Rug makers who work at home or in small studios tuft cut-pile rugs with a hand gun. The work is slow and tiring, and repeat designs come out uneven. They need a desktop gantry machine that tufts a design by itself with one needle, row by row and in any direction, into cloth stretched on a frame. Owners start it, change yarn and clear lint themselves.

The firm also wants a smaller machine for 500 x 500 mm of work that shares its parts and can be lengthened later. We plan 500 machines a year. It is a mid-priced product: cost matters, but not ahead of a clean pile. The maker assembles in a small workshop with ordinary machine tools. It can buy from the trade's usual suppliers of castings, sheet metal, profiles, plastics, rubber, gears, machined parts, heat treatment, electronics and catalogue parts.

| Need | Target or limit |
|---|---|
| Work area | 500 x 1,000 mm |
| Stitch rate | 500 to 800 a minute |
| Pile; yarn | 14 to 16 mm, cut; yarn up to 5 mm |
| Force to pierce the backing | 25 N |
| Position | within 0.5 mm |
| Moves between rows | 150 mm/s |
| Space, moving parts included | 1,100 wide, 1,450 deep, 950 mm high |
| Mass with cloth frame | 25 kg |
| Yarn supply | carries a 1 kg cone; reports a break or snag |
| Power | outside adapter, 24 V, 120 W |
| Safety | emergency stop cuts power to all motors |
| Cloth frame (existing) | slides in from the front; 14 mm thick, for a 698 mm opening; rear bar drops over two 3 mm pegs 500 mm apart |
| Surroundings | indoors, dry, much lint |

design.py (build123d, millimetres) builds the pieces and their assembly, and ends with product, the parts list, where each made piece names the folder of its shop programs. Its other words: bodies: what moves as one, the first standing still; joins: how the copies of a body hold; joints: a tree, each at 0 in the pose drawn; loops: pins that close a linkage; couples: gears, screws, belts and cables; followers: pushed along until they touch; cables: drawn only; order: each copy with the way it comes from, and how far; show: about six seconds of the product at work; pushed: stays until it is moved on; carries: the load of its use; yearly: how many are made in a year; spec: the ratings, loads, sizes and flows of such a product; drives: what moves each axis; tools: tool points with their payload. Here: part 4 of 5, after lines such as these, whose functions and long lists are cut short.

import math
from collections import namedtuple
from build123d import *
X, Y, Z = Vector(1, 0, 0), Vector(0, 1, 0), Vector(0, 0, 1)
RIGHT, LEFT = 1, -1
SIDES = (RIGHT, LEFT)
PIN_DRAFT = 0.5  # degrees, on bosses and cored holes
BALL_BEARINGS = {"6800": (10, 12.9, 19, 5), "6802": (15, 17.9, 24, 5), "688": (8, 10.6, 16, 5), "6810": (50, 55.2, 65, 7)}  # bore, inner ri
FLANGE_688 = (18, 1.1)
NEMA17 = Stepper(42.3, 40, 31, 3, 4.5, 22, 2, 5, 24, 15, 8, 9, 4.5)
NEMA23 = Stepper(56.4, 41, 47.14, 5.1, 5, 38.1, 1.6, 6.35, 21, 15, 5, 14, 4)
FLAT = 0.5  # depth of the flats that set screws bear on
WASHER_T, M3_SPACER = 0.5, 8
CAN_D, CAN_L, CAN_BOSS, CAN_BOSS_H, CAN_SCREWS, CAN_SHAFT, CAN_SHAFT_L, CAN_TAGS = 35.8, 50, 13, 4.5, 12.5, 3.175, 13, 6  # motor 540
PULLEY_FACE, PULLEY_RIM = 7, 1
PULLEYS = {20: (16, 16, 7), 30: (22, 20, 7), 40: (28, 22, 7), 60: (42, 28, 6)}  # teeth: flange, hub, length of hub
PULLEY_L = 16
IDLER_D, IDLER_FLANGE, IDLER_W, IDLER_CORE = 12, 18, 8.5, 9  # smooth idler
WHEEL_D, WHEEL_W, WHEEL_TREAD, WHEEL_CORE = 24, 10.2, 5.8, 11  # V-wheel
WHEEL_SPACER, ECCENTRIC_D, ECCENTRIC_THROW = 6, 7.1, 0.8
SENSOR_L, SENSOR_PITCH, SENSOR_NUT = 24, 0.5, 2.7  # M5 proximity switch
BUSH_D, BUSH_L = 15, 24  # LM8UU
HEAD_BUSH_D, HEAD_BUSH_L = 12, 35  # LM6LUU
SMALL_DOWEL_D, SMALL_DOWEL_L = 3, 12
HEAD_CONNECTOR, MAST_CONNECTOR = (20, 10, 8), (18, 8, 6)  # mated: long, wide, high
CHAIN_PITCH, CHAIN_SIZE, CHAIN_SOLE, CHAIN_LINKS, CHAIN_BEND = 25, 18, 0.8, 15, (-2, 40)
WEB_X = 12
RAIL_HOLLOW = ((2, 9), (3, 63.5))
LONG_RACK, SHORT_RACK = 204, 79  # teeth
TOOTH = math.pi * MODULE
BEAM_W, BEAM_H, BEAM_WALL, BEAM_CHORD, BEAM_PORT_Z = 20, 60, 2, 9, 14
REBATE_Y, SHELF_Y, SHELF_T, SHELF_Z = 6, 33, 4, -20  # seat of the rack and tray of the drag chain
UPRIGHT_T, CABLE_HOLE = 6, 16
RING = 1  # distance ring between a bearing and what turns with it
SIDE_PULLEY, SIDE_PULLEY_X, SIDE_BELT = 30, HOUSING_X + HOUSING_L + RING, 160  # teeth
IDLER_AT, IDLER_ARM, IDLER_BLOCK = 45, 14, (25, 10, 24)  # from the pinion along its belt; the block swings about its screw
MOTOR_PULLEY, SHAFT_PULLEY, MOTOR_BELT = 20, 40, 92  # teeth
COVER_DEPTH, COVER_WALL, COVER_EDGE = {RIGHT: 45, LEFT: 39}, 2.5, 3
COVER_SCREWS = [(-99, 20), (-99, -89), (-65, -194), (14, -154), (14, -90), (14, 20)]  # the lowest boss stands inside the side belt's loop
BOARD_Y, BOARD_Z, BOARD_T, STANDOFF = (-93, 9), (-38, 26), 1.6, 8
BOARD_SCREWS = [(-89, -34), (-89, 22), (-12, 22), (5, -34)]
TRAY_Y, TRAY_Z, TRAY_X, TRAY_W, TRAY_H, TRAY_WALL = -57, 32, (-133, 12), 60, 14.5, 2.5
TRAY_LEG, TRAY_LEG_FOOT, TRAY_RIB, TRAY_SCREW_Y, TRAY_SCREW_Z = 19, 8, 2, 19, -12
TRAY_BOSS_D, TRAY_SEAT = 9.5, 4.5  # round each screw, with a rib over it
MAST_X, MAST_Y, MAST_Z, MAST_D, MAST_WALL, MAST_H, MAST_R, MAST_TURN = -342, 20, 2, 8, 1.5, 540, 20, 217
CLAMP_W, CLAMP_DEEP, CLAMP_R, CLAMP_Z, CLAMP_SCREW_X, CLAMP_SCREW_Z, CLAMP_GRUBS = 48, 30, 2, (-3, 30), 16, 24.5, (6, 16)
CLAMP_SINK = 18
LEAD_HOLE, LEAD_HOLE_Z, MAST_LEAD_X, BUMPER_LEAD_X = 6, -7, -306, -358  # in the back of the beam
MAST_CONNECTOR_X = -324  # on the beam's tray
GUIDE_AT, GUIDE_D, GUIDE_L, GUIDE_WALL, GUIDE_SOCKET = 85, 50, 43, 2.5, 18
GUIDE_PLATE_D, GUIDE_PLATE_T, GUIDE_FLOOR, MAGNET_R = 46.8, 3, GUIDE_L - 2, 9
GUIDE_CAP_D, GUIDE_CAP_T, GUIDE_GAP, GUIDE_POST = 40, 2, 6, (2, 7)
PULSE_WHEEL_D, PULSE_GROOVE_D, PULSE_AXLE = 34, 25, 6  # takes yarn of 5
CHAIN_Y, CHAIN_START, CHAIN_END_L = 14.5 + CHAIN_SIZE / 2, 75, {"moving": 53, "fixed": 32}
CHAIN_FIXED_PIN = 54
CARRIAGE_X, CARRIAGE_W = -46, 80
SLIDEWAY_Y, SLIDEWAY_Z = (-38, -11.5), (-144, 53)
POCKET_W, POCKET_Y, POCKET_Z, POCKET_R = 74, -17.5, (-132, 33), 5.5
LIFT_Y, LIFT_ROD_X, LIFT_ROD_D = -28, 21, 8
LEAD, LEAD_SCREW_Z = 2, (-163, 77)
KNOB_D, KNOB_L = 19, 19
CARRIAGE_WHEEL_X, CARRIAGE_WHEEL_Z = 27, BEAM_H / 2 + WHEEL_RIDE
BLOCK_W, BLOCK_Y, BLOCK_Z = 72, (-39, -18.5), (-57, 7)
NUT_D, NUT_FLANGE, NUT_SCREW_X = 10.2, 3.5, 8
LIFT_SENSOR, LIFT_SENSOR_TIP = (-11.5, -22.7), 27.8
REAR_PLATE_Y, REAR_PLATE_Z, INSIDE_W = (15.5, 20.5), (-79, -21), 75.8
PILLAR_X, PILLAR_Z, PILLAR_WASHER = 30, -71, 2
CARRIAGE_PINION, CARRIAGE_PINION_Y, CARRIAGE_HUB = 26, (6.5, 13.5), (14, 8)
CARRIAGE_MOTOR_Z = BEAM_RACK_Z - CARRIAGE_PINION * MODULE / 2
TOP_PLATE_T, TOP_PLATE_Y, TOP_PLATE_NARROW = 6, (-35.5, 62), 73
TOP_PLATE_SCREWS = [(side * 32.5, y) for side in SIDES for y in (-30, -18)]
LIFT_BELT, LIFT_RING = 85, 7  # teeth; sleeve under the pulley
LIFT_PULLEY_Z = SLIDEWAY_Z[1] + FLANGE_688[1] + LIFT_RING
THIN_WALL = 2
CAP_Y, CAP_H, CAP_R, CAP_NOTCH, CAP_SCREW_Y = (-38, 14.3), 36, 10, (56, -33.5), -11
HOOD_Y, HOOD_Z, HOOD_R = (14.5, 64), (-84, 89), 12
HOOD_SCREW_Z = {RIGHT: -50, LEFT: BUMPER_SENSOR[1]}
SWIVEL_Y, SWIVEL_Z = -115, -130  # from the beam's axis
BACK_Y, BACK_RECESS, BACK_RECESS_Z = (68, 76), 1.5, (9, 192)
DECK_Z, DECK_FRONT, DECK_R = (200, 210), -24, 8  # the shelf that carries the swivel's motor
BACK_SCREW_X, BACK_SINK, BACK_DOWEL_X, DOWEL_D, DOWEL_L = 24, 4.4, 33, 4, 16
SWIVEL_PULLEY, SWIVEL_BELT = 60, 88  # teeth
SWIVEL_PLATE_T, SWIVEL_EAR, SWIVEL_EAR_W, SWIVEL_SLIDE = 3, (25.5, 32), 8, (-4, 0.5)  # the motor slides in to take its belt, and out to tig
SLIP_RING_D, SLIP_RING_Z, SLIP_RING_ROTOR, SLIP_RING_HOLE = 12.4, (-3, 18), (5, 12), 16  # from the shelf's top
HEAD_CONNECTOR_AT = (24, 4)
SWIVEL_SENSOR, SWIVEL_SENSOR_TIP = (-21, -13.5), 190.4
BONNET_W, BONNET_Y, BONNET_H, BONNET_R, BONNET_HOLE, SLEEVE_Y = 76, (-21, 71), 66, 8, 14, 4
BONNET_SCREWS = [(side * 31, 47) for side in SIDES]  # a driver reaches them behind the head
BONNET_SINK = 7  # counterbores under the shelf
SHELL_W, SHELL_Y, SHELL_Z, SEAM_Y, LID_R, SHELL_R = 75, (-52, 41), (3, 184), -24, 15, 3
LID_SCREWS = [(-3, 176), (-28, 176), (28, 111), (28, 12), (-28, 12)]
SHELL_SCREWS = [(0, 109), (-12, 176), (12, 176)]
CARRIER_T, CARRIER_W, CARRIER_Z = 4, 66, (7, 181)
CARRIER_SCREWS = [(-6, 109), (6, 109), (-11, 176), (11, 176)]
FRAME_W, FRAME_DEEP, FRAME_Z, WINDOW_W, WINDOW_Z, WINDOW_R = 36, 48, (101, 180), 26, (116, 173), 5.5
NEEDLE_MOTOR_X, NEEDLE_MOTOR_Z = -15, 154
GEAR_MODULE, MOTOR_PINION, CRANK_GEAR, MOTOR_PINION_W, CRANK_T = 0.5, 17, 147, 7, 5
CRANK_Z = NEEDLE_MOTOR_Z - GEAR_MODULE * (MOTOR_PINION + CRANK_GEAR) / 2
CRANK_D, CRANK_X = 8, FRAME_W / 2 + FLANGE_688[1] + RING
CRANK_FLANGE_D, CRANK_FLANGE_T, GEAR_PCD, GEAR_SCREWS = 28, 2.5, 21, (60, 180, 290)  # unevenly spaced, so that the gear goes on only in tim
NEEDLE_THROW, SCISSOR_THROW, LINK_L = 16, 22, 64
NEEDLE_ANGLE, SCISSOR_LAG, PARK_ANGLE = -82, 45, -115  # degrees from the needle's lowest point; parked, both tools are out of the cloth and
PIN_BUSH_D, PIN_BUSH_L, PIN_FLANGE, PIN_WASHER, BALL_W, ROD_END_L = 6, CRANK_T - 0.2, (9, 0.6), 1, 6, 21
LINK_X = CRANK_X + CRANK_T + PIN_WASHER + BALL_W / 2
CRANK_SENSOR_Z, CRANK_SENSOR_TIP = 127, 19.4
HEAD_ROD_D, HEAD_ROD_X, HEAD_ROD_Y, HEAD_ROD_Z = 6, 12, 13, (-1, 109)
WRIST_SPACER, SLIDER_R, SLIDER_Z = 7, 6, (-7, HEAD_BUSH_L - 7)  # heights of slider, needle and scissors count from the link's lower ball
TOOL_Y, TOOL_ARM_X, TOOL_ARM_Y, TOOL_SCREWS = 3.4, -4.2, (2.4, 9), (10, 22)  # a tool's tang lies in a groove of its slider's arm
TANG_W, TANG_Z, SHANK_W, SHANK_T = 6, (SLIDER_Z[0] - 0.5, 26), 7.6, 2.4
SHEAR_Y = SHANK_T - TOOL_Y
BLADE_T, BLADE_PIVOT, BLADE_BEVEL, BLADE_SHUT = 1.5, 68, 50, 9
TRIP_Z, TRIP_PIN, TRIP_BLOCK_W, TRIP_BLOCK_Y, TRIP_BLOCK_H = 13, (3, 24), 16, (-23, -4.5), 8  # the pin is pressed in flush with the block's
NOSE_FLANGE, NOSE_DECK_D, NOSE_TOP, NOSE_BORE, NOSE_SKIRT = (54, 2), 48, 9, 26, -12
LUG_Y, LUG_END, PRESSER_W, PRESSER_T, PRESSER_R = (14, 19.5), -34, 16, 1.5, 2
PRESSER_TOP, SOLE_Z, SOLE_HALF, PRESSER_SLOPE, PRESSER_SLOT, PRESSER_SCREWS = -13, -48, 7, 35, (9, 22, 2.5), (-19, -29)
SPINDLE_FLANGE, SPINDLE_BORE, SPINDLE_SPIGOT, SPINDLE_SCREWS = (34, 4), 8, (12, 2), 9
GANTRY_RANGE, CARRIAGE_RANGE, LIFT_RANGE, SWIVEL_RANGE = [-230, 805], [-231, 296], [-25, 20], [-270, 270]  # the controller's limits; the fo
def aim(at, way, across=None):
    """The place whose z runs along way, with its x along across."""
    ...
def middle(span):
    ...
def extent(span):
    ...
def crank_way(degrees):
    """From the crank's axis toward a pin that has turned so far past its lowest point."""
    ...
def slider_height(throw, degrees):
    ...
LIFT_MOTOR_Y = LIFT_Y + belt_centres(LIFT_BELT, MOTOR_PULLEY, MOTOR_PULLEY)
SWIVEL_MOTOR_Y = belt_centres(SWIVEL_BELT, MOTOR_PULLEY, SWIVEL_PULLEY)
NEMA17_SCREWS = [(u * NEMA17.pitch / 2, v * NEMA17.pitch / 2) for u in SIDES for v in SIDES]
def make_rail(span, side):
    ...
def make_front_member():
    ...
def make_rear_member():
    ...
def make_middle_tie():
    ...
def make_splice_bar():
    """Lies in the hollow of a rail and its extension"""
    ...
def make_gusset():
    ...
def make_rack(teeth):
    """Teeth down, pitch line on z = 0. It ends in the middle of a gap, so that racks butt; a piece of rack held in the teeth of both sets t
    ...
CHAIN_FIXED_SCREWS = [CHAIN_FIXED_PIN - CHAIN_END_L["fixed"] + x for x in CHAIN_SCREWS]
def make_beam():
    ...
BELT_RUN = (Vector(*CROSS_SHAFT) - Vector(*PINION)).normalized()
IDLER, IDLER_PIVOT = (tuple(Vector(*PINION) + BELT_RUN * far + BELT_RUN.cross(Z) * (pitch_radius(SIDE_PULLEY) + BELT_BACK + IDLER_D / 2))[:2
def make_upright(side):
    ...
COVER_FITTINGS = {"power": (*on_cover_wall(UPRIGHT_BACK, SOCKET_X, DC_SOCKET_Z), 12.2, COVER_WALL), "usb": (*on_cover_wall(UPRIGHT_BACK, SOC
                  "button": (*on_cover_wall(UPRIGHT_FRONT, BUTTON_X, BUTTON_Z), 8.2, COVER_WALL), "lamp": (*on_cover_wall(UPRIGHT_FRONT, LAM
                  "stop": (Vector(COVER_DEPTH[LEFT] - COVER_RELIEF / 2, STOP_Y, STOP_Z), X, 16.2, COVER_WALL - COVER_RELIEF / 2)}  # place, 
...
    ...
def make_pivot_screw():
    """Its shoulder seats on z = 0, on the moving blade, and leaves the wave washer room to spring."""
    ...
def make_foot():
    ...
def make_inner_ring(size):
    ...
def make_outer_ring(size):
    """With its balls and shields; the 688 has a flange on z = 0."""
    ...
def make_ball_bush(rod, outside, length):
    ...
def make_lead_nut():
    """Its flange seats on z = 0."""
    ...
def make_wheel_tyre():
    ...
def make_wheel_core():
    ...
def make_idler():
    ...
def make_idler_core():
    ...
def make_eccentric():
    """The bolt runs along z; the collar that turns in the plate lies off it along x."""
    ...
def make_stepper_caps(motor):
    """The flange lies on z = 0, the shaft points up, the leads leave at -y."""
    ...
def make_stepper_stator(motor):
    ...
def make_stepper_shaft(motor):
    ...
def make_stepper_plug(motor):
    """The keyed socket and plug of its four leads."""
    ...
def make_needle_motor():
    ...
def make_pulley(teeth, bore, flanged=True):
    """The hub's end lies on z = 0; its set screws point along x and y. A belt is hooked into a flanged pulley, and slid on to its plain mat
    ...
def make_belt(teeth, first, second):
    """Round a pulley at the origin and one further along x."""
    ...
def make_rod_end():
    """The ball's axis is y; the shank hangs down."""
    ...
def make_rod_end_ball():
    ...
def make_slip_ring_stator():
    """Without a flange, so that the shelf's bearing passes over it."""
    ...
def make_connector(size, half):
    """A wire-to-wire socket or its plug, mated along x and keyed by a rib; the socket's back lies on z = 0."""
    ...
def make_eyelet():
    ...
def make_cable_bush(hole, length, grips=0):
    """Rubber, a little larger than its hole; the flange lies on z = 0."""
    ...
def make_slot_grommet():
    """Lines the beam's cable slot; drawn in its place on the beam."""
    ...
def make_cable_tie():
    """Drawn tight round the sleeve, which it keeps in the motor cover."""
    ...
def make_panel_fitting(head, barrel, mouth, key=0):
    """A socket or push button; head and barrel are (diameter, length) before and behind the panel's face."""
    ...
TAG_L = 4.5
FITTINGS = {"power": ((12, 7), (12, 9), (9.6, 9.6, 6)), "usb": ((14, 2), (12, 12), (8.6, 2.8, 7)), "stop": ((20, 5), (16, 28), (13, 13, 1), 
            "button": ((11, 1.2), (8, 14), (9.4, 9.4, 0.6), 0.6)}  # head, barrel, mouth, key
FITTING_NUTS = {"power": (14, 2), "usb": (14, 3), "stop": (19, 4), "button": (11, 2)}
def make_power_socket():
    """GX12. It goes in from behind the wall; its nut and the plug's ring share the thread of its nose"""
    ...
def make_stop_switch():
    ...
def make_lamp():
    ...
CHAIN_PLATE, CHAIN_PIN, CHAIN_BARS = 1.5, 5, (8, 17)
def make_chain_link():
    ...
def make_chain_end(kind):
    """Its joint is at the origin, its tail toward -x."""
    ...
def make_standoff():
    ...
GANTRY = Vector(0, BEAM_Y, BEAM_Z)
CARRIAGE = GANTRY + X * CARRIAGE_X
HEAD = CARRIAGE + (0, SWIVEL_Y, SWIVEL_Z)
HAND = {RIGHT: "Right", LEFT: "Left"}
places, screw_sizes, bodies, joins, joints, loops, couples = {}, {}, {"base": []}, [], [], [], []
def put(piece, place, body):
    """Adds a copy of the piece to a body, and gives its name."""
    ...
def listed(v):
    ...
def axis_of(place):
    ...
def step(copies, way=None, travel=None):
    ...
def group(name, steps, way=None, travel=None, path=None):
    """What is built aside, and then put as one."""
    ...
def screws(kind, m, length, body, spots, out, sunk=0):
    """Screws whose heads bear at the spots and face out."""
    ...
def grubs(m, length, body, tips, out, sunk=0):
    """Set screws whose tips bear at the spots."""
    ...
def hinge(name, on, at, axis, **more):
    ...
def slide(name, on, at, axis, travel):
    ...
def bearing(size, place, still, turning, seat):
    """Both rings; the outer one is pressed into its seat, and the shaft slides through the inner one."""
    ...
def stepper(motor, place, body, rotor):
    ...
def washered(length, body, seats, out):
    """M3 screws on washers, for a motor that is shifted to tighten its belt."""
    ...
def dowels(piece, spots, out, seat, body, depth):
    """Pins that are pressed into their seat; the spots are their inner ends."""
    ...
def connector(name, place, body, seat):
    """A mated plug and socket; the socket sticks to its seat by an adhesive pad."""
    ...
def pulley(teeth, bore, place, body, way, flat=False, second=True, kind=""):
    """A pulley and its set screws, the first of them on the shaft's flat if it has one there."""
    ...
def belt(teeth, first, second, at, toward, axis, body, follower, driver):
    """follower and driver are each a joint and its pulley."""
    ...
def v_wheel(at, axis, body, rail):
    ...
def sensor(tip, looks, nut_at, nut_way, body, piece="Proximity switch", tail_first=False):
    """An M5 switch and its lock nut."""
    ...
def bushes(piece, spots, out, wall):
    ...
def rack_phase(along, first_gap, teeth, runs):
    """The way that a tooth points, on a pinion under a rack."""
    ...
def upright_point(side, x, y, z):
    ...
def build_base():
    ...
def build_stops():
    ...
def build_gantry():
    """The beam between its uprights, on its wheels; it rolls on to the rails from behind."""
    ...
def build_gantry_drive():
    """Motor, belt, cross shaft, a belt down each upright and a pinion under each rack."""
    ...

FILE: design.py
def build_idler(side, driver):
    out, name, seat = X * side, f"{HAND[side].lower()} idler", UPRIGHT_T + IDLER_BLOCK[2]
    pivot, centre = upright_point(side, UPRIGHT_T, *IDLER_PIVOT), upright_point(side, seat + IDLER_CORE / 2, *IDLER)
    along = Vector(0, BELT_RUN.X, BELT_RUN.Y)
    hinge(name, "gantry", centre, X)
    idler = put("Idler", aim(centre, out), name)
    couples.append({"follows": name, "drive": "cross shaft", "between": [idler, driver], "belt": couples[-1]["belt"], "crossed": True})  # on the belt's back
    steps = [step(put("Idler block", aim(pivot + along * (IDLER_ARM / 2), out, along), "gantry")),
             step([idler, put("Idler core", aim(centre, out), "gantry")], out, 10), screws("Button", 3, 16, "gantry", [centre + out * (IDLER_CORE / 2)], out)]
    return [*group(name, steps, along.cross(-X), 15), screws("Button", 4, 30, "gantry", [upright_point(side, seat, *IDLER_PIVOT)], out)]


def fitting_place(name, side):
    at, out, *_ = COVER_FITTINGS[name]
    return aim(upright_point(side, UPRIGHT_T + at.X, at.Y, at.Z), (side * out.X, out.Y, 0), Z)


def build_covers():
    """The controller, and the side covers with their sockets and buttons."""
    seat = UPRIGHT_T + STANDOFF
    steps = [step([put("Standoff", aim(upright_point(RIGHT, UPRIGHT_T, *spot), X), "gantry") for spot in BOARD_SCREWS], X, 10),
             step(put("Controller board", aim(upright_point(RIGHT, seat, 0, 0), X, Y), "gantry"), X, 15),
             screws("Button", 3, 6, "gantry", [upright_point(RIGHT, seat + BOARD_T, *spot) for spot in BOARD_SCREWS], X)]
    for side, length, fittings in ((RIGHT, 45, {"power": "Power socket", "usb": "USB socket"}), (LEFT, 38, {"button": "Start button", "stop": "Stop switch"})):
        cover = put(f"{HAND[side]} cover", upright_point(side, UPRIGHT_T, 0, 0), "gantry")
        fitted = [step(cover)]
        for name, piece in fittings.items():
            place = fitting_place(name, side)
            out = axis_of(place)
            if name == "power":
                fitted += [step(put(piece, place, "gantry"), -out, 15), step(put(f"{piece} nut", place, "gantry"), out, 10)]
            else:
                fitted += [step(put(piece, place, "gantry"), out, 40),
                           step(put(f"{piece} nut", place * Pos(0, 0, -COVER_FITTINGS[name][3]) * Rot(180, 0, 0), "gantry"), -out, FITTINGS[name][1][1] + TAG_L)]
        if side == LEFT:
            place = fitting_place("lamp", side)
            lamp = put("Status lamp", place * Pos(0, 0, -COVER_WALL - 1), "gantry")
            joins.append([lamp, cover, "glue"])
            fitted.append(step(lamp, -axis_of(place), 8))
        steps += [*group(f"{HAND[side].lower()} cover", fitted, X * side, 65),
                  *(screws("Tapping", 2.9, length, "gantry", [upright_point(side, 0, *spot) for spot in row], X * -side) for row in (COVER_SCREWS[:3], COVER_SCREWS[3:]))]
    return steps


MAST = Pos(GANTRY + (MAST_X, MAST_Y, MAST_Z)) * Rot(0, 0, MAST_TURN)
GUIDE = MAST * aim((GUIDE_AT, 0, MAST_H), X, -Z)


def build_yarn_path():
    tray = Pos(upright_point(LEFT, 0, TRAY_Y, TRAY_Z)) * Rot(0, PIN_DRAFT, 0)
    clamp, out = GANTRY + (MAST_X, BEAM_W / 2, 0), axis_of(GUIDE)
    on_guide = lambda z, x=0: (GUIDE * Pos(x, 0, z)).position
    hinge("pulse wheel", "gantry", on_guide(GUIDE_FLOOR), out, holds_by="load")  # the yarn turns it
    mast, body = put("Mast", MAST, "gantry"), put("Guide body", GUIDE, "gantry")
    plate, wheel = put("Guide plate", GUIDE * Pos(0, 0, GUIDE_FLOOR - GUIDE_PLATE_T), "gantry"), put("Pulse wheel", GUIDE * Pos(0, 0, GUIDE_FLOOR + 0.2), "pulse wheel")
    magnets = [put("Magnet", GUIDE * Pos(way * MAGNET_R, 0, GUIDE_FLOOR + 0.2), "pulse wheel") for way in SIDES]
    joins.extend([[body, mast, "glue"], [plate, body, "glue"], *([magnet, wheel, "press"] for magnet in magnets)])
    sensing = [step(plate), *sensor(on_guide(GUIDE_FLOOR - 0.3, MAGNET_R), out, on_guide(GUIDE_FLOOR - GUIDE_PLATE_T, MAGNET_R), -out, "gantry", "Hall switch"),
               step(put("Spacer 3x6x6", GUIDE * Pos(0, 0, GUIDE_FLOOR), "gantry"), out, 6), *group("pulse wheel", [step(wheel), step(magnets, -out, 5)], out, 8),
               step(put("Guide cap", GUIDE * Pos(0, 0, GUIDE_FLOOR + GUIDE_GAP), "gantry"), out, 8), screws("Button", 3, 12, "gantry", [on_guide(GUIDE_FLOOR + GUIDE_GAP + GUIDE_CAP_T)], out)]
    return [step(put("Yarn tray", tray, "gantry"), Z, 30), connector("Mast", aim(GANTRY + (MAST_CONNECTOR_X, MAST_Y, SHELF_Z + SHELF_T), Z, -X), "gantry", "Beam-1"),
            screws("Button", 4, 10, "gantry", [(tray * Pos(TRAY_SEAT, way * TRAY_SCREW_Y, TRAY_SCREW_Z)).position + X * 0.04 for way in SIDES], X, TRAY_X[1]),
            *group("mast clamp", [step(put("Mast clamp", clamp, "gantry")), bushes("Lead bush", [clamp + (0, CLAMP_MAST_Y, CLAMP_Z[0])], -Z, "Mast clamp-1"),
                                  *group("mast", [step(mast), step(body, out, 25), *group("yarn sensor", sensing, out, 30)], Z, 40),
                                  grubs(4, 10, "gantry", [clamp + (MAST_D / 2, CLAMP_MAST_Y, z) for z in CLAMP_GRUBS], X, CLAMP_W / 2)], Y, 30),  # wired on the bench; it unplugs for shipping
            screws("Cap", 4, 20, "gantry", [clamp + (way * CLAMP_SCREW_X, CLAMP_DEEP - CLAMP_SINK, CLAMP_SCREW_Z) for way in SIDES], Y, CLAMP_SINK)]


def build_carriage():
    """The lift's housing with all that slides in it is hung on the beam; the rear plate locks it there from below."""
    slide("carriage", "gantry", CARRIAGE, X, CARRIAGE_RANGE)
    slide("lift", "carriage", CARRIAGE + Y * LIFT_Y, Z, LIFT_RANGE)
    on_screw = lambda z: CARRIAGE + (0, LIFT_Y, z)
    hinge("lift screw", "carriage", on_screw(0), Z)
    housing, block = put("Lift housing", CARRIAGE, "carriage"), put("Lift block", CARRIAGE, "lift")
    nut, lead_screw = put("Lead nut", on_screw(BLOCK_Z[0]), "lift"), put("Lead screw", on_screw(LEAD_SCREW_Z[0]), "lift screw")
    couples.append({"follows": "lift screw", "drive": "lift", "ratio": -360 / LEAD, "between": [lead_screw, nut], "unit": True})
    target = put("Dowel 4x16", aim(CARRIAGE + (*LIFT_SENSOR, BLOCK_Z[1]), -Z), "lift")
    joins.append([target, block, "press"])
    sliding = [step(block), step(target, Z, DOWEL_L + 2)]
    for z, way in ((BLOCK_Z[0], -Z), (BLOCK_Z[1] - BUSH_L, Z)):
        pair = [put("Ball bush", on_screw(z) + X * side * LIFT_ROD_X, "lift") for side in SIDES]
        joins.extend([bush, block, "glue"] for bush in pair)
        sliding.append(step(pair, way, BUSH_L + 2))
    sliding += [step(nut, -Z, 15), screws("Button", 3, 10, "lift", [on_screw(BLOCK_Z[0] - NUT_FLANGE) + X * side * NUT_SCREW_X for side in SIDES], -Z)]
    axles = [CARRIAGE + (side * CARRIAGE_WHEEL_X, 0, CARRIAGE_WHEEL_Z) for side in SIDES]
    knob = on_screw(SLIDEWAY_Z[0] - FLANGE_688[1] - KNOB_L)
    lower = put("Lower plate", HEAD, "lift")
    bracket = [step(lower), step(bearing("6810", Pos(HEAD - Z * BALL_BEARINGS["6810"][3]), "lift", "swivel", lower), Z, 10),
               step(put("Back plate", HEAD, "lift"), Y, 10),
               dowels("Dowel 4x16", [HEAD + (side * BACK_DOWEL_X, BACK_Y[1] - DOWEL_L, BACK_JOINTS[0]) for side in SIDES], Y, lower, "lift", DOWEL_L), back_screws(BACK_JOINTS[0])]
    front_half = [
        step(housing), *sensor(CARRIAGE + (*LIFT_SENSOR, LIFT_SENSOR_TIP), -Z, CARRIAGE + (*LIFT_SENSOR, POCKET_Z[1]), -Z, "carriage"),
        step(put("Sensor nut", aim(CARRIAGE + (*LIFT_SENSOR, POCKET_Z[1] - SENSOR_NUT), -Z), "carriage"), -Z, 10),  # the block stops on this nut, short of the switch's face
        *group("lift block", sliding, -Y, 30),
        step([put("Lift rod", on_screw(SLIDEWAY_Z[0]) + X * side * LIFT_ROD_X, "carriage") for side in SIDES], Z, extent(SLIDEWAY_Z) + 3),
        grubs(4, 8, "carriage", [on_screw(z) + (x, LIFT_ROD_D / 2, 0) for x, z in ROD_GRUBS], Y),
        *(step(bearing("688", aim(on_screw(z) - way * FLANGE_688[1], way), "carriage", "lift screw", housing), -way, 8) for z, way, _ in SLIDEWAY_ENDS),
        step(lead_screw, Z, extent(LEAD_SCREW_Z)), step(put("Knob", knob, "lift screw"), -Z, 22), grubs(3, 5, "lift screw", [knob + (0, 4, KNOB_GRUB_Z)], Y),
        step([put("Spacer 5x8x6", aim(axle + Y * SLIDEWAY_Y[1], Y), "carriage") for axle in axles], Y, 10), *(step(v_wheel(axle, Y, "carriage", "Beam-1"), Y, 15) for axle in axles),
        screws("Button", 5, 25, "carriage", [axle + Y * WHEEL_CORE / 2 for axle in axles], Y), *group("bracket", bracket, -Y, 20),
        screws("Button", 4, 12, "lift", [CARRIAGE + (x, SWIVEL_Y + BACK_Y[0] + BACK_RECESS + 3, z) for x, z in BLOCK_SCREWS], -Y)]

    face = CARRIAGE + (0, REAR_PLATE_Y[1], CARRIAGE_MOTOR_Z)
    tooth = rack_phase(CARRIAGE_X, 0, CARRIAGE_PINION, X)
    motor = stepper(NEMA17, aim(face, -Y, -X), "carriage", "carriage rotor")
    places["NEMA 17 shaft"][-1] = aim(face, -Y, tooth.cross(-Y))
    hub = CARRIAGE + (0, CARRIAGE_PINION_Y[1], CARRIAGE_MOTOR_Z)
    pinion = put("Carriage pinion", aim(hub, -Y, tooth), "carriage rotor")
    couples.append({"follows": "carriage rotor", "drive": "carriage", "ratio": 360 / (CARRIAGE_PINION * TOOTH), "between": [pinion, "Long rack-3"]})
    axles = [CARRIAGE + (side * CARRIAGE_WHEEL_X, 0, -CARRIAGE_WHEEL_Z) for side in SIDES]
    rear_half = [
        step(put("Rear plate", CARRIAGE, "carriage")), step(motor, Y, 30), screws("Countersunk", 3, 8, "carriage", [face + (u, -REAR_PLATE_T, v) for u, v in NEMA17_SCREWS], -Y),
        step(pinion, -Y, 20), grubs(3, 5, "carriage rotor", [hub - Y * (CARRIAGE_PINION_L - CARRIAGE_HUB[1] / 2) + tooth * (NEMA17.shaft / 2 - FLAT)], tooth),
        step([put("Eccentric spacer", aim(axle + Y * REAR_PLATE_Y[0], Y, X * side), "carriage") for axle, side in zip(axles, SIDES)], -Y, 10),
        step([put("Spacer 5x8x4", aim(axle + Y * WHEEL_CORE / 2, Y), "carriage") for axle in axles], -Y, 10), *(step(v_wheel(axle, Y, "carriage", "Beam-1"), -Y, 15) for axle in axles),
        screws("Button", 5, 35, "carriage", [axle - Y * WHEEL_CORE / 2 for axle in axles], -Y), step([put("Lock nut M5", aim(axle + Y * REAR_PLATE_Y[1], Y), "carriage") for axle in axles], Y, 12)]
    pillars = [CARRIAGE + (side * PILLAR_X, 0, PILLAR_Z) for side in SIDES]

    top, belt_z = CARRIAGE + (0, LIFT_MOTOR_Y, TOP_Z[0]), LIFT_PULLEY_Z + PULLEYS[MOTOR_PULLEY][2] + PULLEY_RIM + PULLEY_FACE / 2
    motor = stepper(NEMA17, aim(top, Z, Y), "carriage", "lift rotor")
    driving, fitting = pulley(MOTOR_PULLEY, NEMA17.shaft, aim(top + Z * (LIFT_PULLEY_Z - TOP_Z[0]), Z, -X), "lift rotor", Z, flat=True)
    top_half = [step(put("Top plate", CARRIAGE, "carriage")), step(motor, -Z, 30), *fitting, *washered(10, "carriage", [top + (u, v, TOP_PLATE_T) for u, v in NEMA17_SCREWS], Z)]
    driven, fitting = pulley(MOTOR_PULLEY, 8, aim(on_screw(LIFT_PULLEY_Z), Z, X), "lift screw", Z)
    return [*group("lift housing", front_half, path=[Z * 15, Y * -80]), *group("rear plate", rear_half, path=[Z * -20, Y * 80]),
            step([put("Pillar", aim(spot + Y * SLIDEWAY_Y[1], Y), "carriage") for spot in pillars], -Z, 20),
            step([put("Spacer 5x8x2", aim(spot + Y * REAR_PLATE_Y[1], Y), "carriage") for spot in pillars], Y, 10),
            screws("Button", 5, 40, "carriage", [spot + Y * (REAR_PLATE_Y[1] + PILLAR_WASHER) for spot in pillars], Y),
            *group("top plate", top_half, Z, 70), screws("Button", 4, 12, "carriage", [CARRIAGE + (x, y, TOP_Z[1]) for x, y in TOP_PLATE_SCREWS], Z),
            step(put("Ring 8x7", on_screw(TOP_Z[0] + FLANGE_688[1]), "lift screw"), Z, 25), *fitting,
            belt(LIFT_BELT, MOTOR_PULLEY, MOTOR_PULLEY, on_screw(belt_z), top + Z * (belt_z - TOP_Z[0]), Z, "carriage", ("lift rotor", driving), ("lift screw", driven))]


def back_screws(z):
    return screws("Cap", 4, 12, "lift", [HEAD + (side * BACK_SCREW_X, BACK_Y[1] - BACK_SINK, z) for side in SIDES], Y)


CHAIN_Z = [z + CHAIN_SOLE + CHAIN_SIZE / 2 for z in (SHELF_Z + SHELF_T, TOP_Z[1])]


def chain_pins(shift=0):
    r, start, loop = extent(CHAIN_Z) / 2, CARRIAGE_X + CHAIN_START + shift, 0

    def spot(s):
        turn = min(max(s / r, 0), math.pi)
        return GANTRY + (loop + r * math.sin(turn) - abs(s - r * turn), CHAIN_Y, middle(CHAIN_Z) + r * math.cos(turn))

    for _ in range(8):  # the loop rolls until the last pin is in its bracket
        along = [start - loop]
        for _ in range(CHAIN_LINKS):
            reach = CHAIN_PITCH
            for _ in range(4):
                reach *= CHAIN_PITCH / (spot(along[-1] + reach) - spot(along[-1])).length
            along.append(along[-1] + reach)
        pins = [spot(s) for s in along]
        loop += (CHAIN_FIXED_PIN - pins[-1].X) / 2
    return pins


def chain_bends(shift=0):
    pins = chain_pins(shift)
    headings = [0, *(abs(math.degrees(math.atan2(a.Z - b.Z, b.X - a.X))) for a, b in zip(pins, pins[1:]))]
    return [b - a for a, b in zip(headings, headings[1:])]


def build_chain():
    pins, on = chain_pins(), "carriage"
    parts = [put("Chain moving end", pins[0], on)]
    for k, bent in enumerate(chain_bends()):
        name, way = f"chain {k + 1}", (pins[k + 1] - pins[k]).normalized()
        hinge(name, on, pins[k], Y, range=[round(end - bent, 1) for end in CHAIN_BEND], limp=True)
        parts.append(put("Chain link", aim(pins[k], way.cross(Y), way), name))
        on = name
    parts.append(put("Chain fixed end", pins[-1], "gantry"))
    loops.append({"between": [on, "gantry"], "at": listed(pins[-1]), "axis": listed(Y)})
    floor = CHAIN_SOLE + CHAIN_PLATE
    return [*group("drag chain", [step(parts[0]), *({"put": [part], "in_place": "threaded"} for part in parts[1:])], Y, 50),  # the links are clipped together
            screws("Button", 3, 8, "carriage", [CARRIAGE + (x, CHAIN_Y, TOP_Z[1] + floor) for x in CHAIN_MOVING_SCREWS], Z),
            screws("Button", 3, 6, "gantry", [GANTRY + (x, CHAIN_Y, SHELF_Z + SHELF_T + floor) for x in CHAIN_FIXED_SCREWS], Z)]


def build_carriage_covers():
    cap, hood = middle(TOP_Z), HOOD_SCREW_Y - HOOD_Y[0]
    steps = [step(put("Top cap", CARRIAGE, "carriage"), Z, 40), step(put("Rear cover", CARRIAGE, "carriage"), Y, 60),
             screws("Button", 3, 6, "carriage", [CARRIAGE + (0, HOOD_Y[1], cap)], Y)]
    for side in SIDES:
        spots = [(side_wall(side, cap - TOP_Z[0] - 2), CAP_SCREW_Y, cap), (side_wall(side, hood - 2), HOOD_SCREW_Y, HOOD_SCREW_Z[side])]
        steps.append(screws("Cap", 2.5, 6, "carriage", [CARRIAGE + spot for spot in spots], X * side))
    return steps


def build_link(side, throw, angle, name, slider):
    """Two rod ends on a threaded rod, from a crank pin down to its slider."""
    top = HEAD + (side * LINK_X, 0, CRANK_Z) + crank_way(angle) * throw
    end = HEAD + (side * LINK_X, 0, slider_height(throw, angle))
    up, out = (top - end).normalized(), X * side
    hinge(name, "crank", top, X)
    loops.append({"between": [name, slider], "at": listed(end), "axis": listed(X)})
    parts = [step(put("Link rod", aim((top + end) / 2 + up * (LINK_ROD_L / 2), up), name))]
    for centre, way, body in ((top, up, "crank"), (end, -up, slider)):
        place = aim(centre, way, X.cross(way))
        parts += [step(put("Thin nut M3", aim(centre - way * ROD_END_L, -way, X.cross(way)), name), way, 12), step([put("Rod end", place, name), put("Rod end ball", place, body)], way, 10)]
    return [step(put("Spacer 3x8x7", aim(end - out * (BALL_W / 2), -out), slider), out, 10),
            step(put("Pin washer", aim(top - out * (BALL_W / 2), -out), "crank"), out, 10), *group(name, parts, out, 15),
            screws("Button", 3, 12, "crank", [top + out * (BALL_W / 2)], out), screws("Button", 3, 20, slider, [end + out * (BALL_W / 2)], out)]


LINK_ROD_L = LINK_L - 2 * ROD_END_L + 16
SLIP_RING_FOOT, SLIP_RING_TOP = DECK_Z[1] - SLIP_RING_ROTOR[1], DECK_Z[1] + SLIP_RING_Z[1]


def build_slider(side, name, z, tool):
    """A slider with its needle or scissors screwed on from behind its arm."""
    slider = put("Slider", Pos(HEAD + Z * z) * Rot(0, 0, 90 - 90 * side), name)
    pair = [put("Head bush", HEAD + (side * HEAD_ROD_X, way * HEAD_ROD_Y, z + SLIDER_Z[0]), name) for way in SIDES]
    joins.extend([bush, slider, "glue"] for bush in pair)
    return group(name, [step(slider), step(pair, Z, HEAD_BUSH_L + 2), *tool,
                        screws("Button", 2.5, 8, name, [HEAD + (0, side * TOOL_ARM_Y[1], z + up) for up in TOOL_SCREWS], Y * side)], Z, 180)

def build_head():
    hinge("swivel", "lift", HEAD, Z, range=SWIVEL_RANGE)
    crank, scissor_angle = HEAD + Z * CRANK_Z, NEEDLE_ANGLE - SCISSOR_LAG
    hinge("crank", "swivel", crank, X)
    needle_z, scissor_z = slider_height(NEEDLE_THROW, NEEDLE_ANGLE), slider_height(SCISSOR_THROW, scissor_angle)
    for name, throw, z in (("needle", NEEDLE_THROW, needle_z), ("scissors", SCISSOR_THROW, scissor_z)):
        slide(name, "swivel", HEAD + Z * z, Z, [round(slider_height(throw, angle) - z, 2) for angle in (0, 180)])
    pivot = HEAD + (0, SHEAR_Y, scissor_z - BLADE_PIVOT)
    hinge("blade", "scissors", pivot, Y, range=[0, BLADE_SHUT])

    nose, deck = put("Nose", HEAD, "swivel"), HEAD + Z * NOSE_TOP
    rods = [put("Head rod", HEAD + (x, y, HEAD_ROD_Z[0]), "swivel") for x, y in HEAD_RODS]
    bracket, tube = put("Yarn bracket", deck, "swivel"), put("Yarn tube", HEAD, "swivel")
    block, trip = put("Trip block", deck, "swivel"), put("Trip pin", aim(HEAD + (0, TRIP_BLOCK_Y[0], TRIP_Z), Y), "swivel")
    joins.extend([*([rod, nose, "press"] for rod in rods), [tube, bracket, "solder"], [trip, block, "press"]])
    scissors = [step(put("Moving blade", aim(pivot, Y, -X), "blade")), step(put("Fixed blade", aim(pivot, -Y, X), "scissors"), -Y, 5),
                step(put("Wave washer", aim(pivot - Y * SHANK_T, -Y), "blade"), -Y, 5), step(put("Pivot screw", aim(pivot, -Y), "blade"), -Y, 8)]
    steps = [step(nose), step(rods, Z, 15), *group("yarn bracket", [step(tube), step(bracket, -Z, 12)], Z, 115),
             screws("Button", 3, 6, "swivel", [deck + (x, y, PRESSER_T) for x, y in BRACKET_SCREWS], Z),
             *build_slider(RIGHT, "needle", needle_z, [step(put("Needle", aim(HEAD + (0, TOOL_Y, needle_z), -Y, X), "needle"), -Y, 10)]),
             *build_slider(LEFT, "scissors", scissor_z, group("blades", scissors, Y, 10)), *group("trip", [step(block), step(trip, -Y, TRIP_PIN[1] + 2)], -Y, 25),
             screws("Button", 3, 12, "swivel", [deck + (x, y, TRIP_BLOCK_H) for x, y in TRIP_SCREWS], Z),
             step(put("Presser foot", HEAD, "swivel"), -Z, 45),
             *(screws("Button", 2.5, 6, "swivel", [HEAD + (0, way * PRESSER_LEG, z) for z in PRESSER_SCREWS], Y * way) for way in SIDES)]

    frame, face = put("Head frame", HEAD, "swivel"), HEAD + (NEEDLE_MOTOR_X, 0, NEEDLE_MOTOR_Z)
    hinge("needle rotor", "swivel", face, X)
    motor = [put("Needle motor", aim(face, -X, Y), "swivel"), put("Needle motor shaft", aim(face, -X), "needle rotor")]
    mesh = 180 / MOTOR_PINION - (scissor_angle - 180) % (360 / CRANK_GEAR) * CRANK_GEAR / MOTOR_PINION
    pinion = put("Motor pinion", aim(HEAD + (-CRANK_X, 0, NEEDLE_MOTOR_Z), -X, crank_way(mesh)), "needle rotor")
    shaft = put("Crank shaft", aim(crank, X, -crank_way(NEEDLE_ANGLE)), "crank")
    gear, arm = put("Crank gear", aim(crank - X * CRANK_X, -X, crank_way(scissor_angle)), "crank"), put("Crank arm", aim(crank + X * CRANK_X, X, -crank_way(NEEDLE_ANGLE)), "crank")
    pin = put("Pin bush", aim(crank - X * CRANK_X + crank_way(scissor_angle) * SCISSOR_THROW, -X), "crank")
    slip_ring = [put("Slip ring stator", HEAD + Z * DECK_Z[1], "lift"), put("Slip ring rotor", HEAD + Z * SLIP_RING_FOOT, "swivel")]
    coupling = put("Slip ring coupling", HEAD + Z * SLIP_RING_FOOT, "swivel")
    joins.extend([[pinion, motor[1], "press"], [pin, gear, "press"], [coupling, slip_ring[1], "press"], [coupling, "Spindle-1", "press"]])
    couples.append({"follows": "needle rotor", "drive": "crank", "ratio": -CRANK_GEAR / MOTOR_PINION, "between": [pinion, gear]})
    geared = [step(gear), step(pin, X, 8), step(shaft, X, 8),
              screws("Countersunk", 3, 5, "crank", [crank - X * CRANK_END + crank_way(scissor_angle + turn) * (GEAR_PCD / 2) for turn in GEAR_SCREWS], -X)]
    drive = [step(frame), *sensor(HEAD + (CRANK_SENSOR_TIP, 0, CRANK_SENSOR_Z), X, HEAD + (WINDOW_W / 2, 0, CRANK_SENSOR_Z), -X, "swivel", tail_first=True),
             *(step(bearing("688", aim(crank + X * side * (CRANK_X - RING), X * -side), "swivel", "crank", frame), X * side, 8) for side in SIDES),
             step(motor, X, 50), screws("Button", 3, 6, "swivel", [HEAD + (-FRAME_W / 2, way * CAN_SCREWS, NEEDLE_MOTOR_Z) for way in SIDES], -X), step(pinion, -X, 10),
             *group("crank gear", geared, -X, 55), step(put("Ring 8x1", aim(crank + X * CRANK_X, -X), "crank"), X, 8),
             step(arm, X, 10), grubs(3, 5, "crank", [crank + X * (CRANK_X + CRANK_T / 2) - crank_way(NEEDLE_ANGLE) * (CRANK_D / 2 - FLAT)], -crank_way(NEEDLE_ANGLE)),
             step(put("Spindle", HEAD + Z * FRAME_Z[1], "swivel"), Z, 8), screws("Countersunk", 3, 10, "swivel", [HEAD + (x, y, FRAME_Z[1] + SPINDLE_FLANGE[1]) for x, y in SPINDLE_SPOTS], Z),
             *group("slip ring", [step(slip_ring), step(coupling, -Z, 10)], Z, 15)]  # its leads are soldered to motor and switch now, while the head is open
    steps += [*group("crank drive", drive, Z, 20),
              *(grubs(3, 6, "swivel", [HEAD + (side * HEAD_ROD_X, way * (HEAD_ROD_Y + HEAD_ROD_D / 2), FRAME_GRUB_Z) for side in SIDES], Y * way) for way in SIDES),
              *build_link(RIGHT, NEEDLE_THROW, NEEDLE_ANGLE, "needle link", "needle"), *build_link(LEFT, SCISSOR_THROW, scissor_angle, "scissor link", "scissors"),
              step(put("Shell carrier", aim(HEAD + Y * SEAM_Y, -Y, X), "swivel"), -Y, 20),
              screws("Countersunk", 3, 10, "swivel", [HEAD + (x, SEAM_Y - CARRIER_T, z) for x, z in CARRIER_SCREWS], -Y)]

    shell, eye, cap = put("Head shell", HEAD, "swivel"), put("Yarn eyelet", Pos(HEAD) * YARN_EYE_PLACE, "swivel"), put("Round cap", Pos(HEAD) * ROUND_CAP_PLACE, "swivel")
    joins.extend([[eye, shell, "glue"], [cap, shell, "snap"]])
    hub, index = HEAD + Z * (FRAME_Z[1] + SPINDLE_FLANGE[1]), Vector(*SWIVEL_SENSOR).normalized()
    _, fitting = pulley(SWIVEL_PULLEY, 15, aim(hub, Z, index.cross(Z)), "swivel", Z, second=False)
    steps += [step(shell, Y, 70), screws("Button", 3, 8, "swivel", [HEAD + (x, FRAME_DEEP / 2 + THIN_WALL, z) for x, z in SHELL_SCREWS], Y), step(eye, -X, 6),
              step(put("Head lid", HEAD, "swivel"), -Y, 20), screws("Button", 3, 5, "swivel", [HEAD + (x, SEAM_Y - CARRIER_T - THIN_WALL, z) for x, z in LID_SCREWS], -Y),
              step(cap, axis_of(ROUND_CAP_PLACE), 10), *fitting,
              screws("Cap", 3, 16, "swivel", [hub + Z * (PULLEYS[SWIVEL_PULLEY][2] / 2) + index * (SPINDLE_R + 16)], index),  # second set screw; its head trips the swivel's switch
              step(put("Ring 15x1", HEAD + Z * (DECK_Z[0] - RING), "swivel"), Z, 8)]
    return group("head", steps, path=[Z * 60, Y * -120])


def build_shelf():
    """The shelf goes down over the slip ring; the motor is set into the belt, pulled back and screwed; its cover comes last."""
    shelf, top = put("Shelf", HEAD, "lift"), HEAD + Z * DECK_Z[1]
    face, belt_z = top + (0, SWIVEL_MOTOR_Y, SWIVEL_PLATE_T), DECK_Z[0] - RING - PULLEY_RIM - PULLEY_FACE / 2
    motor = stepper(NEMA17, aim(face, -Z, -Y), "lift", "swivel rotor")
    small, fitting = pulley(MOTOR_PULLEY, NEMA17.shaft, aim(HEAD + (0, SWIVEL_MOTOR_Y, DECK_Z[0] - 2 * RING - PULLEY_FACE + PULLEY_L - PULLEY_RIM), -Z, X), "swivel rotor", -Z)
    drive = [step(motor), step(put("Swivel motor plate", top, "lift"), -Z, 30),
             screws("Countersunk", 3, 6, "lift", [top + (u, SWIVEL_MOTOR_Y + v, 0) for u, v in NEMA17_SCREWS], -Z), *fitting]
    grommet = put("Slip ring grommet", top, "lift")
    joins.extend([[grommet, shelf, "press"], [grommet, "Slip ring stator-1", "press"]])
    cover = [step(put("Motor cover", top, "lift")), step(put("Cable tie", aim(top + (0, SLEEVE_Y, BONNET_H - THIN_WALL), -Z), "lift"), -Z, BONNET_H)]
    steps = [step(shelf), step(bearing("6802", Pos(HEAD + Z * DECK_Z[0]), "lift", "swivel", shelf), -Z, 8), *sensor(HEAD + (*SWIVEL_SENSOR, SWIVEL_SENSOR_TIP), -Z, top + SWIVEL_SENSOR, Z, "lift")]
    fixings = [{"put": [copy], "path": [listed(Z * -70), listed(X * math.copysign(40, x))]}  # brought in from the side, behind the head
               for x, y in BONNET_SCREWS for copy in screws("Tapping", 3.5, 60, "lift", [top + (x, y, BONNET_SINK - DECK_T)], -Z)["put"]]
    return [belt(SWIVEL_BELT, MOTOR_PULLEY, SWIVEL_PULLEY, HEAD + (0, SWIVEL_MOTOR_Y, belt_z), HEAD + Z * belt_z, Z, "lift", ("swivel rotor", small), ("swivel", f"Pulley {SWIVEL_PULLEY} bore 15-1")),
            *group("shelf", steps, Z, 45), back_screws(BACK_JOINTS[1]), step(grommet, Z, 25), *group("swivel motor", drive, Z, 30),
            *washered(8, "lift", [top + (x, y, SWIVEL_PLATE_T) for x, y in SWIVEL_EARS], Z), connector("Head", aim(top + HEAD_CONNECTOR_AT, Z, -Y), "lift", shelf),
            *group("motor cover", cover, Z, 50), *fixings]


order = [*build_base(), *build_gantry(), *build_stops(), *build_gantry_drive(), *build_carriage(), *build_head(), *build_shelf(), *build_chain(),
         *build_carriage_covers(), *build_covers(), *build_yarn_path()]


def copies(piece, shape):
    return [place * shape for place in places[piece]]


if __name__ == "__main__":
    assembly = Compound(children=[
        *copies("Right rail", make_rail("main", RIGHT)),  # Right rail
        *copies("Right extension", make_rail("extension", RIGHT)),  # Right extension
        *copies("Left rail", make_rail("main", LEFT)),  # Left rail
        *copies("Left extension", make_rail("extension", LEFT)),  # Left extension
        *copies("Front member", make_front_member()),  # Front member
        *copies("Rear member", make_rear_member()),  # Rear member
        *copies("Middle tie", make_middle_tie()),  # Middle tie
        *copies("Splice bar", make_splice_bar()),  # Splice bar
        *copies("Corner gusset", make_gusset()),  # Corner gusset
        *copies("Long rack", make_rack(LONG_RACK)),  # Long rack
        *copies("Short rack", make_rack(SHORT_RACK)),  # Short rack
        *copies("Beam", make_beam()),  # Beam
        *copies("Right upright", make_upright(RIGHT)),  # Right upright
        *copies("Right cover", make_side_cover(RIGHT)),  # Right cover
        *copies("Left upright", make_upright(LEFT)),  # Left upright
        *copies("Left cover", make_side_cover(LEFT)),  # Left cover
        *copies("Cross shaft", make_cross_shaft()),  # Cross shaft
        *copies("Gantry pinion", make_gantry_pinion()),  # Gantry pinion
        *copies("Pinion housing", make_pinion_housing()),  # Pinion housing
        *copies("Idler block", make_idler_block()),  # Idler block
        *copies("Motor mount", make_motor_mount()),  # Motor mount
        *copies("Controller board", make_board()),  # Controller board
        *copies("Yarn tray", make_tray()),  # Yarn tray
        *copies("Mast", make_mast()),  # Mast
        *copies("Mast clamp", make_mast_clamp()),  # Mast clamp
        *copies("Bumper", make_bumper()),  # Bumper
        *copies("Guide body", make_guide_body()),  # Guide body
        *copies("Guide plate", make_guide_plate()),  # Guide plate
        *copies("Guide cap", make_guide_cap()),  # Guide cap
        *copies("Pulse wheel", make_pulse_wheel()),  # Pulse wheel
        *copies("Lift housing", make_lift_housing()),  # Lift housing
        *copies("Lift block", make_lift_block()),  # Lift block
        *copies("Knob", make_knob()),  # Knob
        *copies("Rear plate", make_rear_plate()),  # Rear plate
        *copies("Carriage pinion", make_carriage_pinion()),  # Carriage pinion
        *copies("Top plate", make_top_plate()),  # Top plate
        *copies("Top cap", make_top_cap()),  # Top cap
        *copies("Rear cover", make_rear_cover()),  # Rear cover
        *copies("Back plate", make_back_plate()),  # Back plate
        *copies("Lower plate", make_lower_plate()),  # Lower plate
        *copies("Shelf", make_shelf()),  # Shelf
        *copies("Swivel motor plate", make_swivel_plate()),  # Swivel motor plate
        *copies("Motor cover", make_motor_cover()),  # Motor cover
        *copies("Nose", make_nose()),  # Nose
        *copies("Presser foot", make_presser_foot()),  # Presser foot
        *copies("Yarn bracket", make_yarn_bracket()),  # Yarn bracket
        *copies("Yarn tube", make_yarn_tube()),  # Yarn tube
        *copies("Trip block", make_trip_block()),  # Trip block
        *copies("Slider", make_slider()),  # Slider
        *copies("Needle", make_needle()),  # Needle
        *copies("Fixed blade", make_blade("fixed")),  # Fixed blade
        *copies("Moving blade", make_blade("moving")),  # Moving blade
        *copies("Head frame", make_head_frame()),  # Head frame
        *copies("Crank shaft", make_crank_shaft()),  # Crank shaft
        *copies("Crank gear", make_crank_gear()),  # Crank gear
        *copies("Motor pinion", make_motor_pinion()),  # Motor pinion
        *copies("Crank arm", make_crank_arm()),  # Crank arm
        *copies("Pin bush", make_pin_bush()),  # Pin bush
        *copies("Spindle", make_spindle()),  # Spindle
        *copies("Shell carrier", make_shell_carrier()),  # Shell carrier
        *copies("Head shell", make_head_shell()),  # Head shell
        *copies("Head lid", make_head_lid()),  # Head lid
        *copies("Round cap", make_round_cap()),  # Round cap
        *copies("Foot", make_foot()),  # Foot
        *copies("NEMA 17 caps", make_stepper_caps(NEMA17)),  # NEMA 17 caps
        *copies("NEMA 17 stator", make_stepper_stator(NEMA17)),  # NEMA 17 stator
        *copies("NEMA 17 shaft", make_stepper_shaft(NEMA17)),  # NEMA 17 shaft
        *copies("NEMA 17 plug", make_stepper_plug(NEMA17)),  # NEMA 17 plug
        *copies("NEMA 23 caps", make_stepper_caps(NEMA23)),  # NEMA 23 caps
        *copies("NEMA 23 stator", make_stepper_stator(NEMA23)),  # NEMA 23 stator
        *copies("NEMA 23 shaft", make_stepper_shaft(NEMA23)),  # NEMA 23 shaft
        *copies("NEMA 23 plug", make_stepper_plug(NEMA23)),  # NEMA 23 plug
        *copies("Needle motor", make_needle_motor()),  # Needle motor
        *copies("Needle motor shaft", make_pin(CAN_SHAFT, CAN_SHAFT_L + 5.4, -5.4)),  # Needle motor shaft
        *copies("Pulley 20 bore 5", make_pulley(20, 5)),  # Pulley 20 bore 5
        *copies("Pulley 20 bore 6.35", make_pulley(20, 6.35)),  # Pulley 20 bore 6.35
        *copies("Pulley 20 bore 8", make_pulley(20, 8, flanged=False)),  # Pulley 20 bore 8
        *copies("Pulley 30 bore 10", make_pulley(30, 10)),  # Pulley 30 bore 10
        *copies("Pulley 30 bore 10 plain", make_pulley(30, 10, flanged=False)),  # Pulley 30 bore 10 plain
        *copies("Pulley 40 bore 10", make_pulley(40, 10, flanged=False)),  # Pulley 40 bore 10
        *copies("Pulley 60 bore 15", make_pulley(60, 15)),  # Pulley 60 bore 15
        *copies("Belt 184", make_belt(MOTOR_BELT, MOTOR_PULLEY, SHAFT_PULLEY)),  # Belt 184
        *copies("Belt 320", make_belt(SIDE_BELT, SIDE_PULLEY, SIDE_PULLEY)),  # Belt 320
        *copies("Belt 170", make_belt(LIFT_BELT, MOTOR_PULLEY, MOTOR_PULLEY)),  # Belt 170
        *copies("Belt 176", make_belt(SWIVEL_BELT, MOTOR_PULLEY, SWIVEL_PULLEY)),  # Belt 176
        *copies("Bearing 6800 outer ring", make_outer_ring("6800")),  # Bearing 6800 outer ring
        *copies("Bearing 6800 inner ring", make_inner_ring("6800")),  # Bearing 6800 inner ring
        *copies("Bearing 6802 outer ring", make_outer_ring("6802")),  # Bearing 6802 outer ring
        *copies("Bearing 6802 inner ring", make_inner_ring("6802")),  # Bearing 6802 inner ring
        *copies("Bearing 688 outer ring", make_outer_ring("688")),  # Bearing 688 outer ring
        *copies("Bearing 688 inner ring", make_inner_ring("688")),  # Bearing 688 inner ring
        *copies("Bearing 6810 outer ring", make_outer_ring("6810")),  # Bearing 6810 outer ring
        *copies("Bearing 6810 inner ring", make_inner_ring("6810")),  # Bearing 6810 inner ring
        *copies("V-wheel tyre", make_wheel_tyre()),  # V-wheel tyre
        *copies("V-wheel core", make_wheel_core()),  # V-wheel core
        *copies("Idler", make_idler()),  # Idler
        *copies("Idler core", make_idler_core()),  # Idler core
        *copies("Eccentric spacer", make_eccentric()),  # Eccentric spacer
        *copies("Ball bush", make_ball_bush(LIFT_ROD_D, BUSH_D, BUSH_L)),  # Ball bush
        *copies("Head bush", make_ball_bush(HEAD_ROD_D, HEAD_BUSH_D, HEAD_BUSH_L)),  # Head bush
        *copies("Lift rod", make_pin(LIFT_ROD_D, extent(SLIDEWAY_Z))),  # Lift rod
        *copies("Head rod", make_pin(HEAD_ROD_D, extent(HEAD_ROD_Z))),  # Head rod
        *copies("Lead screw", make_pin(8, extent(LEAD_SCREW_Z))),  # Lead screw
        *copies("Lead nut", make_lead_nut()),  # Lead nut
        *copies("Rod end", make_rod_end()),  # Rod end
        *copies("Rod end ball", make_rod_end_ball()),  # Rod end ball
        *copies("Link rod", make_pin(3, LINK_ROD_L, -LINK_ROD_L)),  # Link rod
        *copies("Chain link", make_chain_link()),  # Chain link
        *copies("Chain moving end", make_chain_end("moving")),  # Chain moving end
        *copies("Chain fixed end", make_chain_end("fixed")),  # Chain fixed end
        *copies("Slip ring stator", make_slip_ring_stator()),  # Slip ring stator
        *copies("Slip ring rotor", make_pin(SLIP_RING_ROTOR[0], SLIP_RING_ROTOR[1] + 1.9)),  # Slip ring rotor
        *copies("Slip ring coupling", make_sleeve(SLIP_RING_ROTOR[0] - 0.04, SPINDLE_BORE + 0.04, 6)),  # Slip ring coupling
        *copies("Slip ring grommet", make_cable_bush(SLIP_RING_HOLE, 4, SLIP_RING_D)),  # Slip ring grommet
        *copies("Head socket", make_connector(HEAD_CONNECTOR, "socket")),  # Head socket
        *copies("Head plug", make_connector(HEAD_CONNECTOR, "plug")),  # Head plug
        *copies("Mast socket", make_connector(MAST_CONNECTOR, "socket")),  # Mast socket
        *copies("Mast plug", make_connector(MAST_CONNECTOR, "plug")),  # Mast plug
        *copies("Cable tie", make_cable_tie()),  # Cable tie
        *copies("Proximity switch", make_pin(5, SENSOR_L, -SENSOR_L)),  # Proximity switch
        *copies("Hall switch", make_pin(5, SENSOR_L, -SENSOR_L)),  # Hall switch
        *copies("Sensor nut", make_nut(5, 8, SENSOR_NUT)),  # Sensor nut
        *copies("Power socket", make_power_socket()),  # Power socket
        *copies("USB socket", make_panel_fitting(*FITTINGS["usb"])),  # USB socket
        *copies("Stop switch", make_stop_switch()),  # Stop switch
        *copies("Start button", make_panel_fitting(*FITTINGS["button"])),  # Start button
        *copies("Power socket nut", make_nut(FITTINGS["power"][1][0], *FITTING_NUTS["power"])),  # Power socket nut
        *copies("USB socket nut", make_nut(FITTINGS["usb"][1][0], *FITTING_NUTS["usb"])),  # USB socket nut
        *copies("Stop switch nut", make_nut(FITTINGS["stop"][1][0], *FITTING_NUTS["stop"])),  # Stop switch nut
        *copies("Start button nut", make_nut(FITTINGS["button"][1][0], *FITTING_NUTS["button"])),  # Start button nut
        *copies("Status lamp", make_lamp()),  # Status lamp
        *copies("Yarn eyelet", make_eyelet()),  # Yarn eyelet
        *copies("Cable bush", make_cable_bush(CABLE_HOLE, UPRIGHT_T)),  # Cable bush
        *copies("Lead bush", make_cable_bush(LEAD_HOLE, SHELF_T)),  # Lead bush
        *copies("Slot grommet", make_slot_grommet()),  # Slot grommet
        *copies("Magnet", make_pin(4, 2)),  # Magnet
        *copies("Standoff", make_standoff()),  # Standoff
        *copies("Spacer 5x8x6", make_sleeve(5.1, 8, WHEEL_SPACER)),  # Spacer 5x8x6
        *copies("Spacer 5x10x6", make_sleeve(5.1, 10, WHEEL_SPACER)),  # Spacer 5x10x6
        *copies("Spacer 5x8x10", make_sleeve(5.1, 8, WEB_X - RAIL_HOLLOW[0][0])),  # Spacer 5x8x10
        *copies("Spacer 5x8x2", make_sleeve(5.1, 8, PILLAR_WASHER)),  # Spacer 5x8x2
        *copies("Spacer 5x8x4", make_sleeve(5.1, 8, 4)),  # Spacer 5x8x4
        *copies("Pillar", make_sleeve(5.2, 10, REAR_PLATE_Y[0] - SLIDEWAY_Y[1])),  # Pillar
        *copies("Spacer 3x6x8", make_sleeve(3.1, 6, M3_SPACER)),  # Spacer 3x6x8
        *copies("Spacer 3x8x7", make_sleeve(3.1, 8, WRIST_SPACER)),  # Spacer 3x8x7
        *copies("Spacer 3x6x6", make_sleeve(3.1, PULSE_AXLE, GUIDE_GAP)),  # Spacer 3x6x6
        *copies("Ring 10x1", make_sleeve(10.05, 12.8, RING)),  # Ring 10x1
        *copies("Ring 10x17", make_sleeve(10.05, 12.8, SIDE_PULLEY_X - UPRIGHT_T)),  # Ring 10x17
        *copies("Ring 8x1", make_sleeve(8.05, 10.5, RING)),  # Ring 8x1
        *copies("Ring 8x7", make_sleeve(8.05, 10.5, LIFT_RING)),  # Ring 8x7
        *copies("Ring 15x1", make_sleeve(15.05, 17.8, RING)),  # Ring 15x1
        *copies("Lock nut M5", make_nut(5, 8, 4.7, 1.5)),  # Lock nut M5
        *copies("Thin nut M3", make_nut(3, 5.5, 1.5)),  # Thin nut M3
        *copies("Pin washer", make_sleeve(3.2, PIN_FLANGE[0], PIN_WASHER)),  # Pin washer
        *copies("Washer M3", make_sleeve(3.2, 7, WASHER_T)),  # Washer M3
        *copies("Dowel 4x16", make_pin(DOWEL_D, DOWEL_L)),  # Dowel 4x16
        *copies("Dowel 3x12", make_pin(SMALL_DOWEL_D, SMALL_DOWEL_L)),  # Dowel 3x12
        *copies("Trip pin", make_pin(*TRIP_PIN)),  # Trip pin
        *copies("Wave washer", make_sleeve(3.2, 7, WASHER_T)),  # Wave washer
        *copies("Pivot screw", make_pivot_screw()),  # Pivot screw
        *copies("Button screw M2.5x6", make_screw("Button", 2.5, 6)),  # Button screw M2.5x6
        *copies("Button screw M2.5x8", make_screw("Button", 2.5, 8)),  # Button screw M2.5x8
        *copies("Button screw M3x5", make_screw("Button", 3, 5)),  # Button screw M3x5
        *copies("Button screw M3x6", make_screw("Button", 3, 6)),  # Button screw M3x6
        *copies("Button screw M3x8", make_screw("Button", 3, 8)),  # Button screw M3x8
        *copies("Button screw M3x10", make_screw("Button", 3, 10)),  # Button screw M3x10
        *copies("Button screw M3x12", make_screw("Button", 3, 12)),  # Button screw M3x12
        *copies("Button screw M3x14", make_screw("Button", 3, 14)),  # Button screw M3x14
        *copies("Button screw M3x16", make_screw("Button", 3, 16)),  # Button screw M3x16
        *copies("Button screw M3x20", make_screw("Button", 3, 20)),  # Button screw M3x20
        *copies("Button screw M4x8", make_screw("Button", 4, 8)),  # Button screw M4x8
        *copies("Button screw M4x10", make_screw("Button", 4, 10)),  # Button screw M4x10
        *copies("Button screw M4x12", make_screw("Button", 4, 12)),  # Button screw M4x12
        *copies("Button screw M4x14", make_screw("Button", 4, 14)),  # Button screw M4x14
        *copies("Button screw M4x30", make_screw("Button", 4, 30)),  # Button screw M4x30
        *copies("Button screw M5x8", make_screw("Button", 5, 8)),  # Button screw M5x8
        *copies("Button screw M5x25", make_screw("Button", 5, 25)),  # Button screw M5x25
        *copies("Button screw M5x30", make_screw("Button", 5, 30)),  # Button screw M5x30
        *copies("Button screw M5x35", make_screw("Button", 5, 35)),  # Button screw M5x35
        *copies("Button screw M5x40", make_screw("Button", 5, 40)),  # Button screw M5x40
        *copies("Cap screw M2.5x6", make_screw("Cap", 2.5, 6)),  # Cap screw M2.5x6
        *copies("Cap screw M3x12", make_screw("Cap", 3, 12)),  # Cap screw M3x12
        *copies("Cap screw M3x14", make_screw("Cap", 3, 14)),  # Cap screw M3x14
        *copies("Cap screw M3x16", make_screw("Cap", 3, 16)),  # Cap screw M3x16
        *copies("Cap screw M4x10", make_screw("Cap", 4, 10)),  # Cap screw M4x10
        *copies("Cap screw M4x12", make_screw("Cap", 4, 12)),  # Cap screw M4x12
        *copies("Cap screw M4x20", make_screw("Cap", 4, 20)),  # Cap screw M4x20
        *copies("Cap screw M5x12", make_screw("Cap", 5, 12)),  # Cap screw M5x12
        *copies("Cap screw M5x20", make_screw("Cap", 5, 20)),  # Cap screw M5x20
        *copies("Countersunk screw M3x5", make_screw("Countersunk", 3, 5)),  # Countersunk screw M3x5
        *copies("Countersunk screw M3x6", make_screw("Countersunk", 3, 6)),  # Countersunk screw M3x6
        *copies("Countersunk screw M3x8", make_screw("Countersunk", 3, 8)),  # Countersunk screw M3x8
        *copies("Countersunk screw M3x10", make_screw("Countersunk", 3, 10)),  # Countersunk screw M3x10
        *copies("Set screw M3x4", make_screw("Set", 3, 4)),  # Set screw M3x4
        *copies("Set screw M3x5", make_screw("Set", 3, 5)),  # Set screw M3x5
        *copies("Set screw M3x6", make_screw("Set", 3, 6)),  # Set screw M3x6
        *copies("Set screw M4x8", make_screw("Set", 4, 8)),  # Set screw M4x8
        *copies("Set screw M4x10", make_screw("Set", 4, 10)),  # Set screw M4x10
        *copies("Tapping screw 2.9x38", make_screw("Tapping", 2.9, 38)),  # Tapping screw 2.9x38
        *copies("Tapping screw 2.9x45", make_screw("Tapping", 2.9, 45)),  # Tapping screw 2.9x45
        *copies("Tapping screw 3.5x60", make_screw("Tapping", 3.5, 60)),  # Tapping screw 3.5x60
    ])


# ================================================================ the product
EXTRUDED, PLATE = "aluminium 6063-T6", "aluminium 6061-T6"
SILVER, STEEL_GREY, GRAPHITE, BLACK = "anodised aluminium", "#8d929c anodised aluminium", "#3a3d43 anodised aluminium", "#1e1f22 anodised aluminium"
WHITE, GREY, BLACKENED = "#eeeef0 plastic", "#4a4e57 plastic", "blackened steel"

STEPPER_17, STEPPER_23 = "hybrid stepper NEMA 17 x 40 with PH socket, 0.42 N m, 1.2 A", "hybrid stepper NEMA 23 x 41 with XH socket, 0.55 N m, 1.5 A"
MOTOR_540 = "small brushed DC motor 540, 24 V, 9000 rpm"
V_WHEEL = "V-wheel 24 x 10.2 on two 625 bearings, bore 5"
SMOOTH_IDLER = "smooth idler pulley 12 x 18 x 8.5 for a 6 mm belt, on two ball bearings, bore 3"
LEAD_SCREW = "lead screw Tr8 x 2, 240 long, with flanged brass nut"
ROD_END = "female rod end M3, right-hand, bore 3, 2.4 kN"  # lined with PTFE
DRAG_CHAIN = "drag chain 12 x 15 inside, pitch 25, with end brackets"
SLIP_RING = "capsule slip ring 12.4 without flange, 8 ways, 2 A a way"
HEAD_PLUG, MAST_PLUG = "wire-to-wire connector, keyed and latching, 8 ways, 3 A a way", "wire-to-wire connector, keyed and latching, 3 ways, 2 A a way"
STOP_SWITCH, START_BUTTON = "emergency stop button 16 mm, 30 mm head, twist release, 1 NC", "panel push button 8 mm, momentary, green, 24 V 0.1 A"
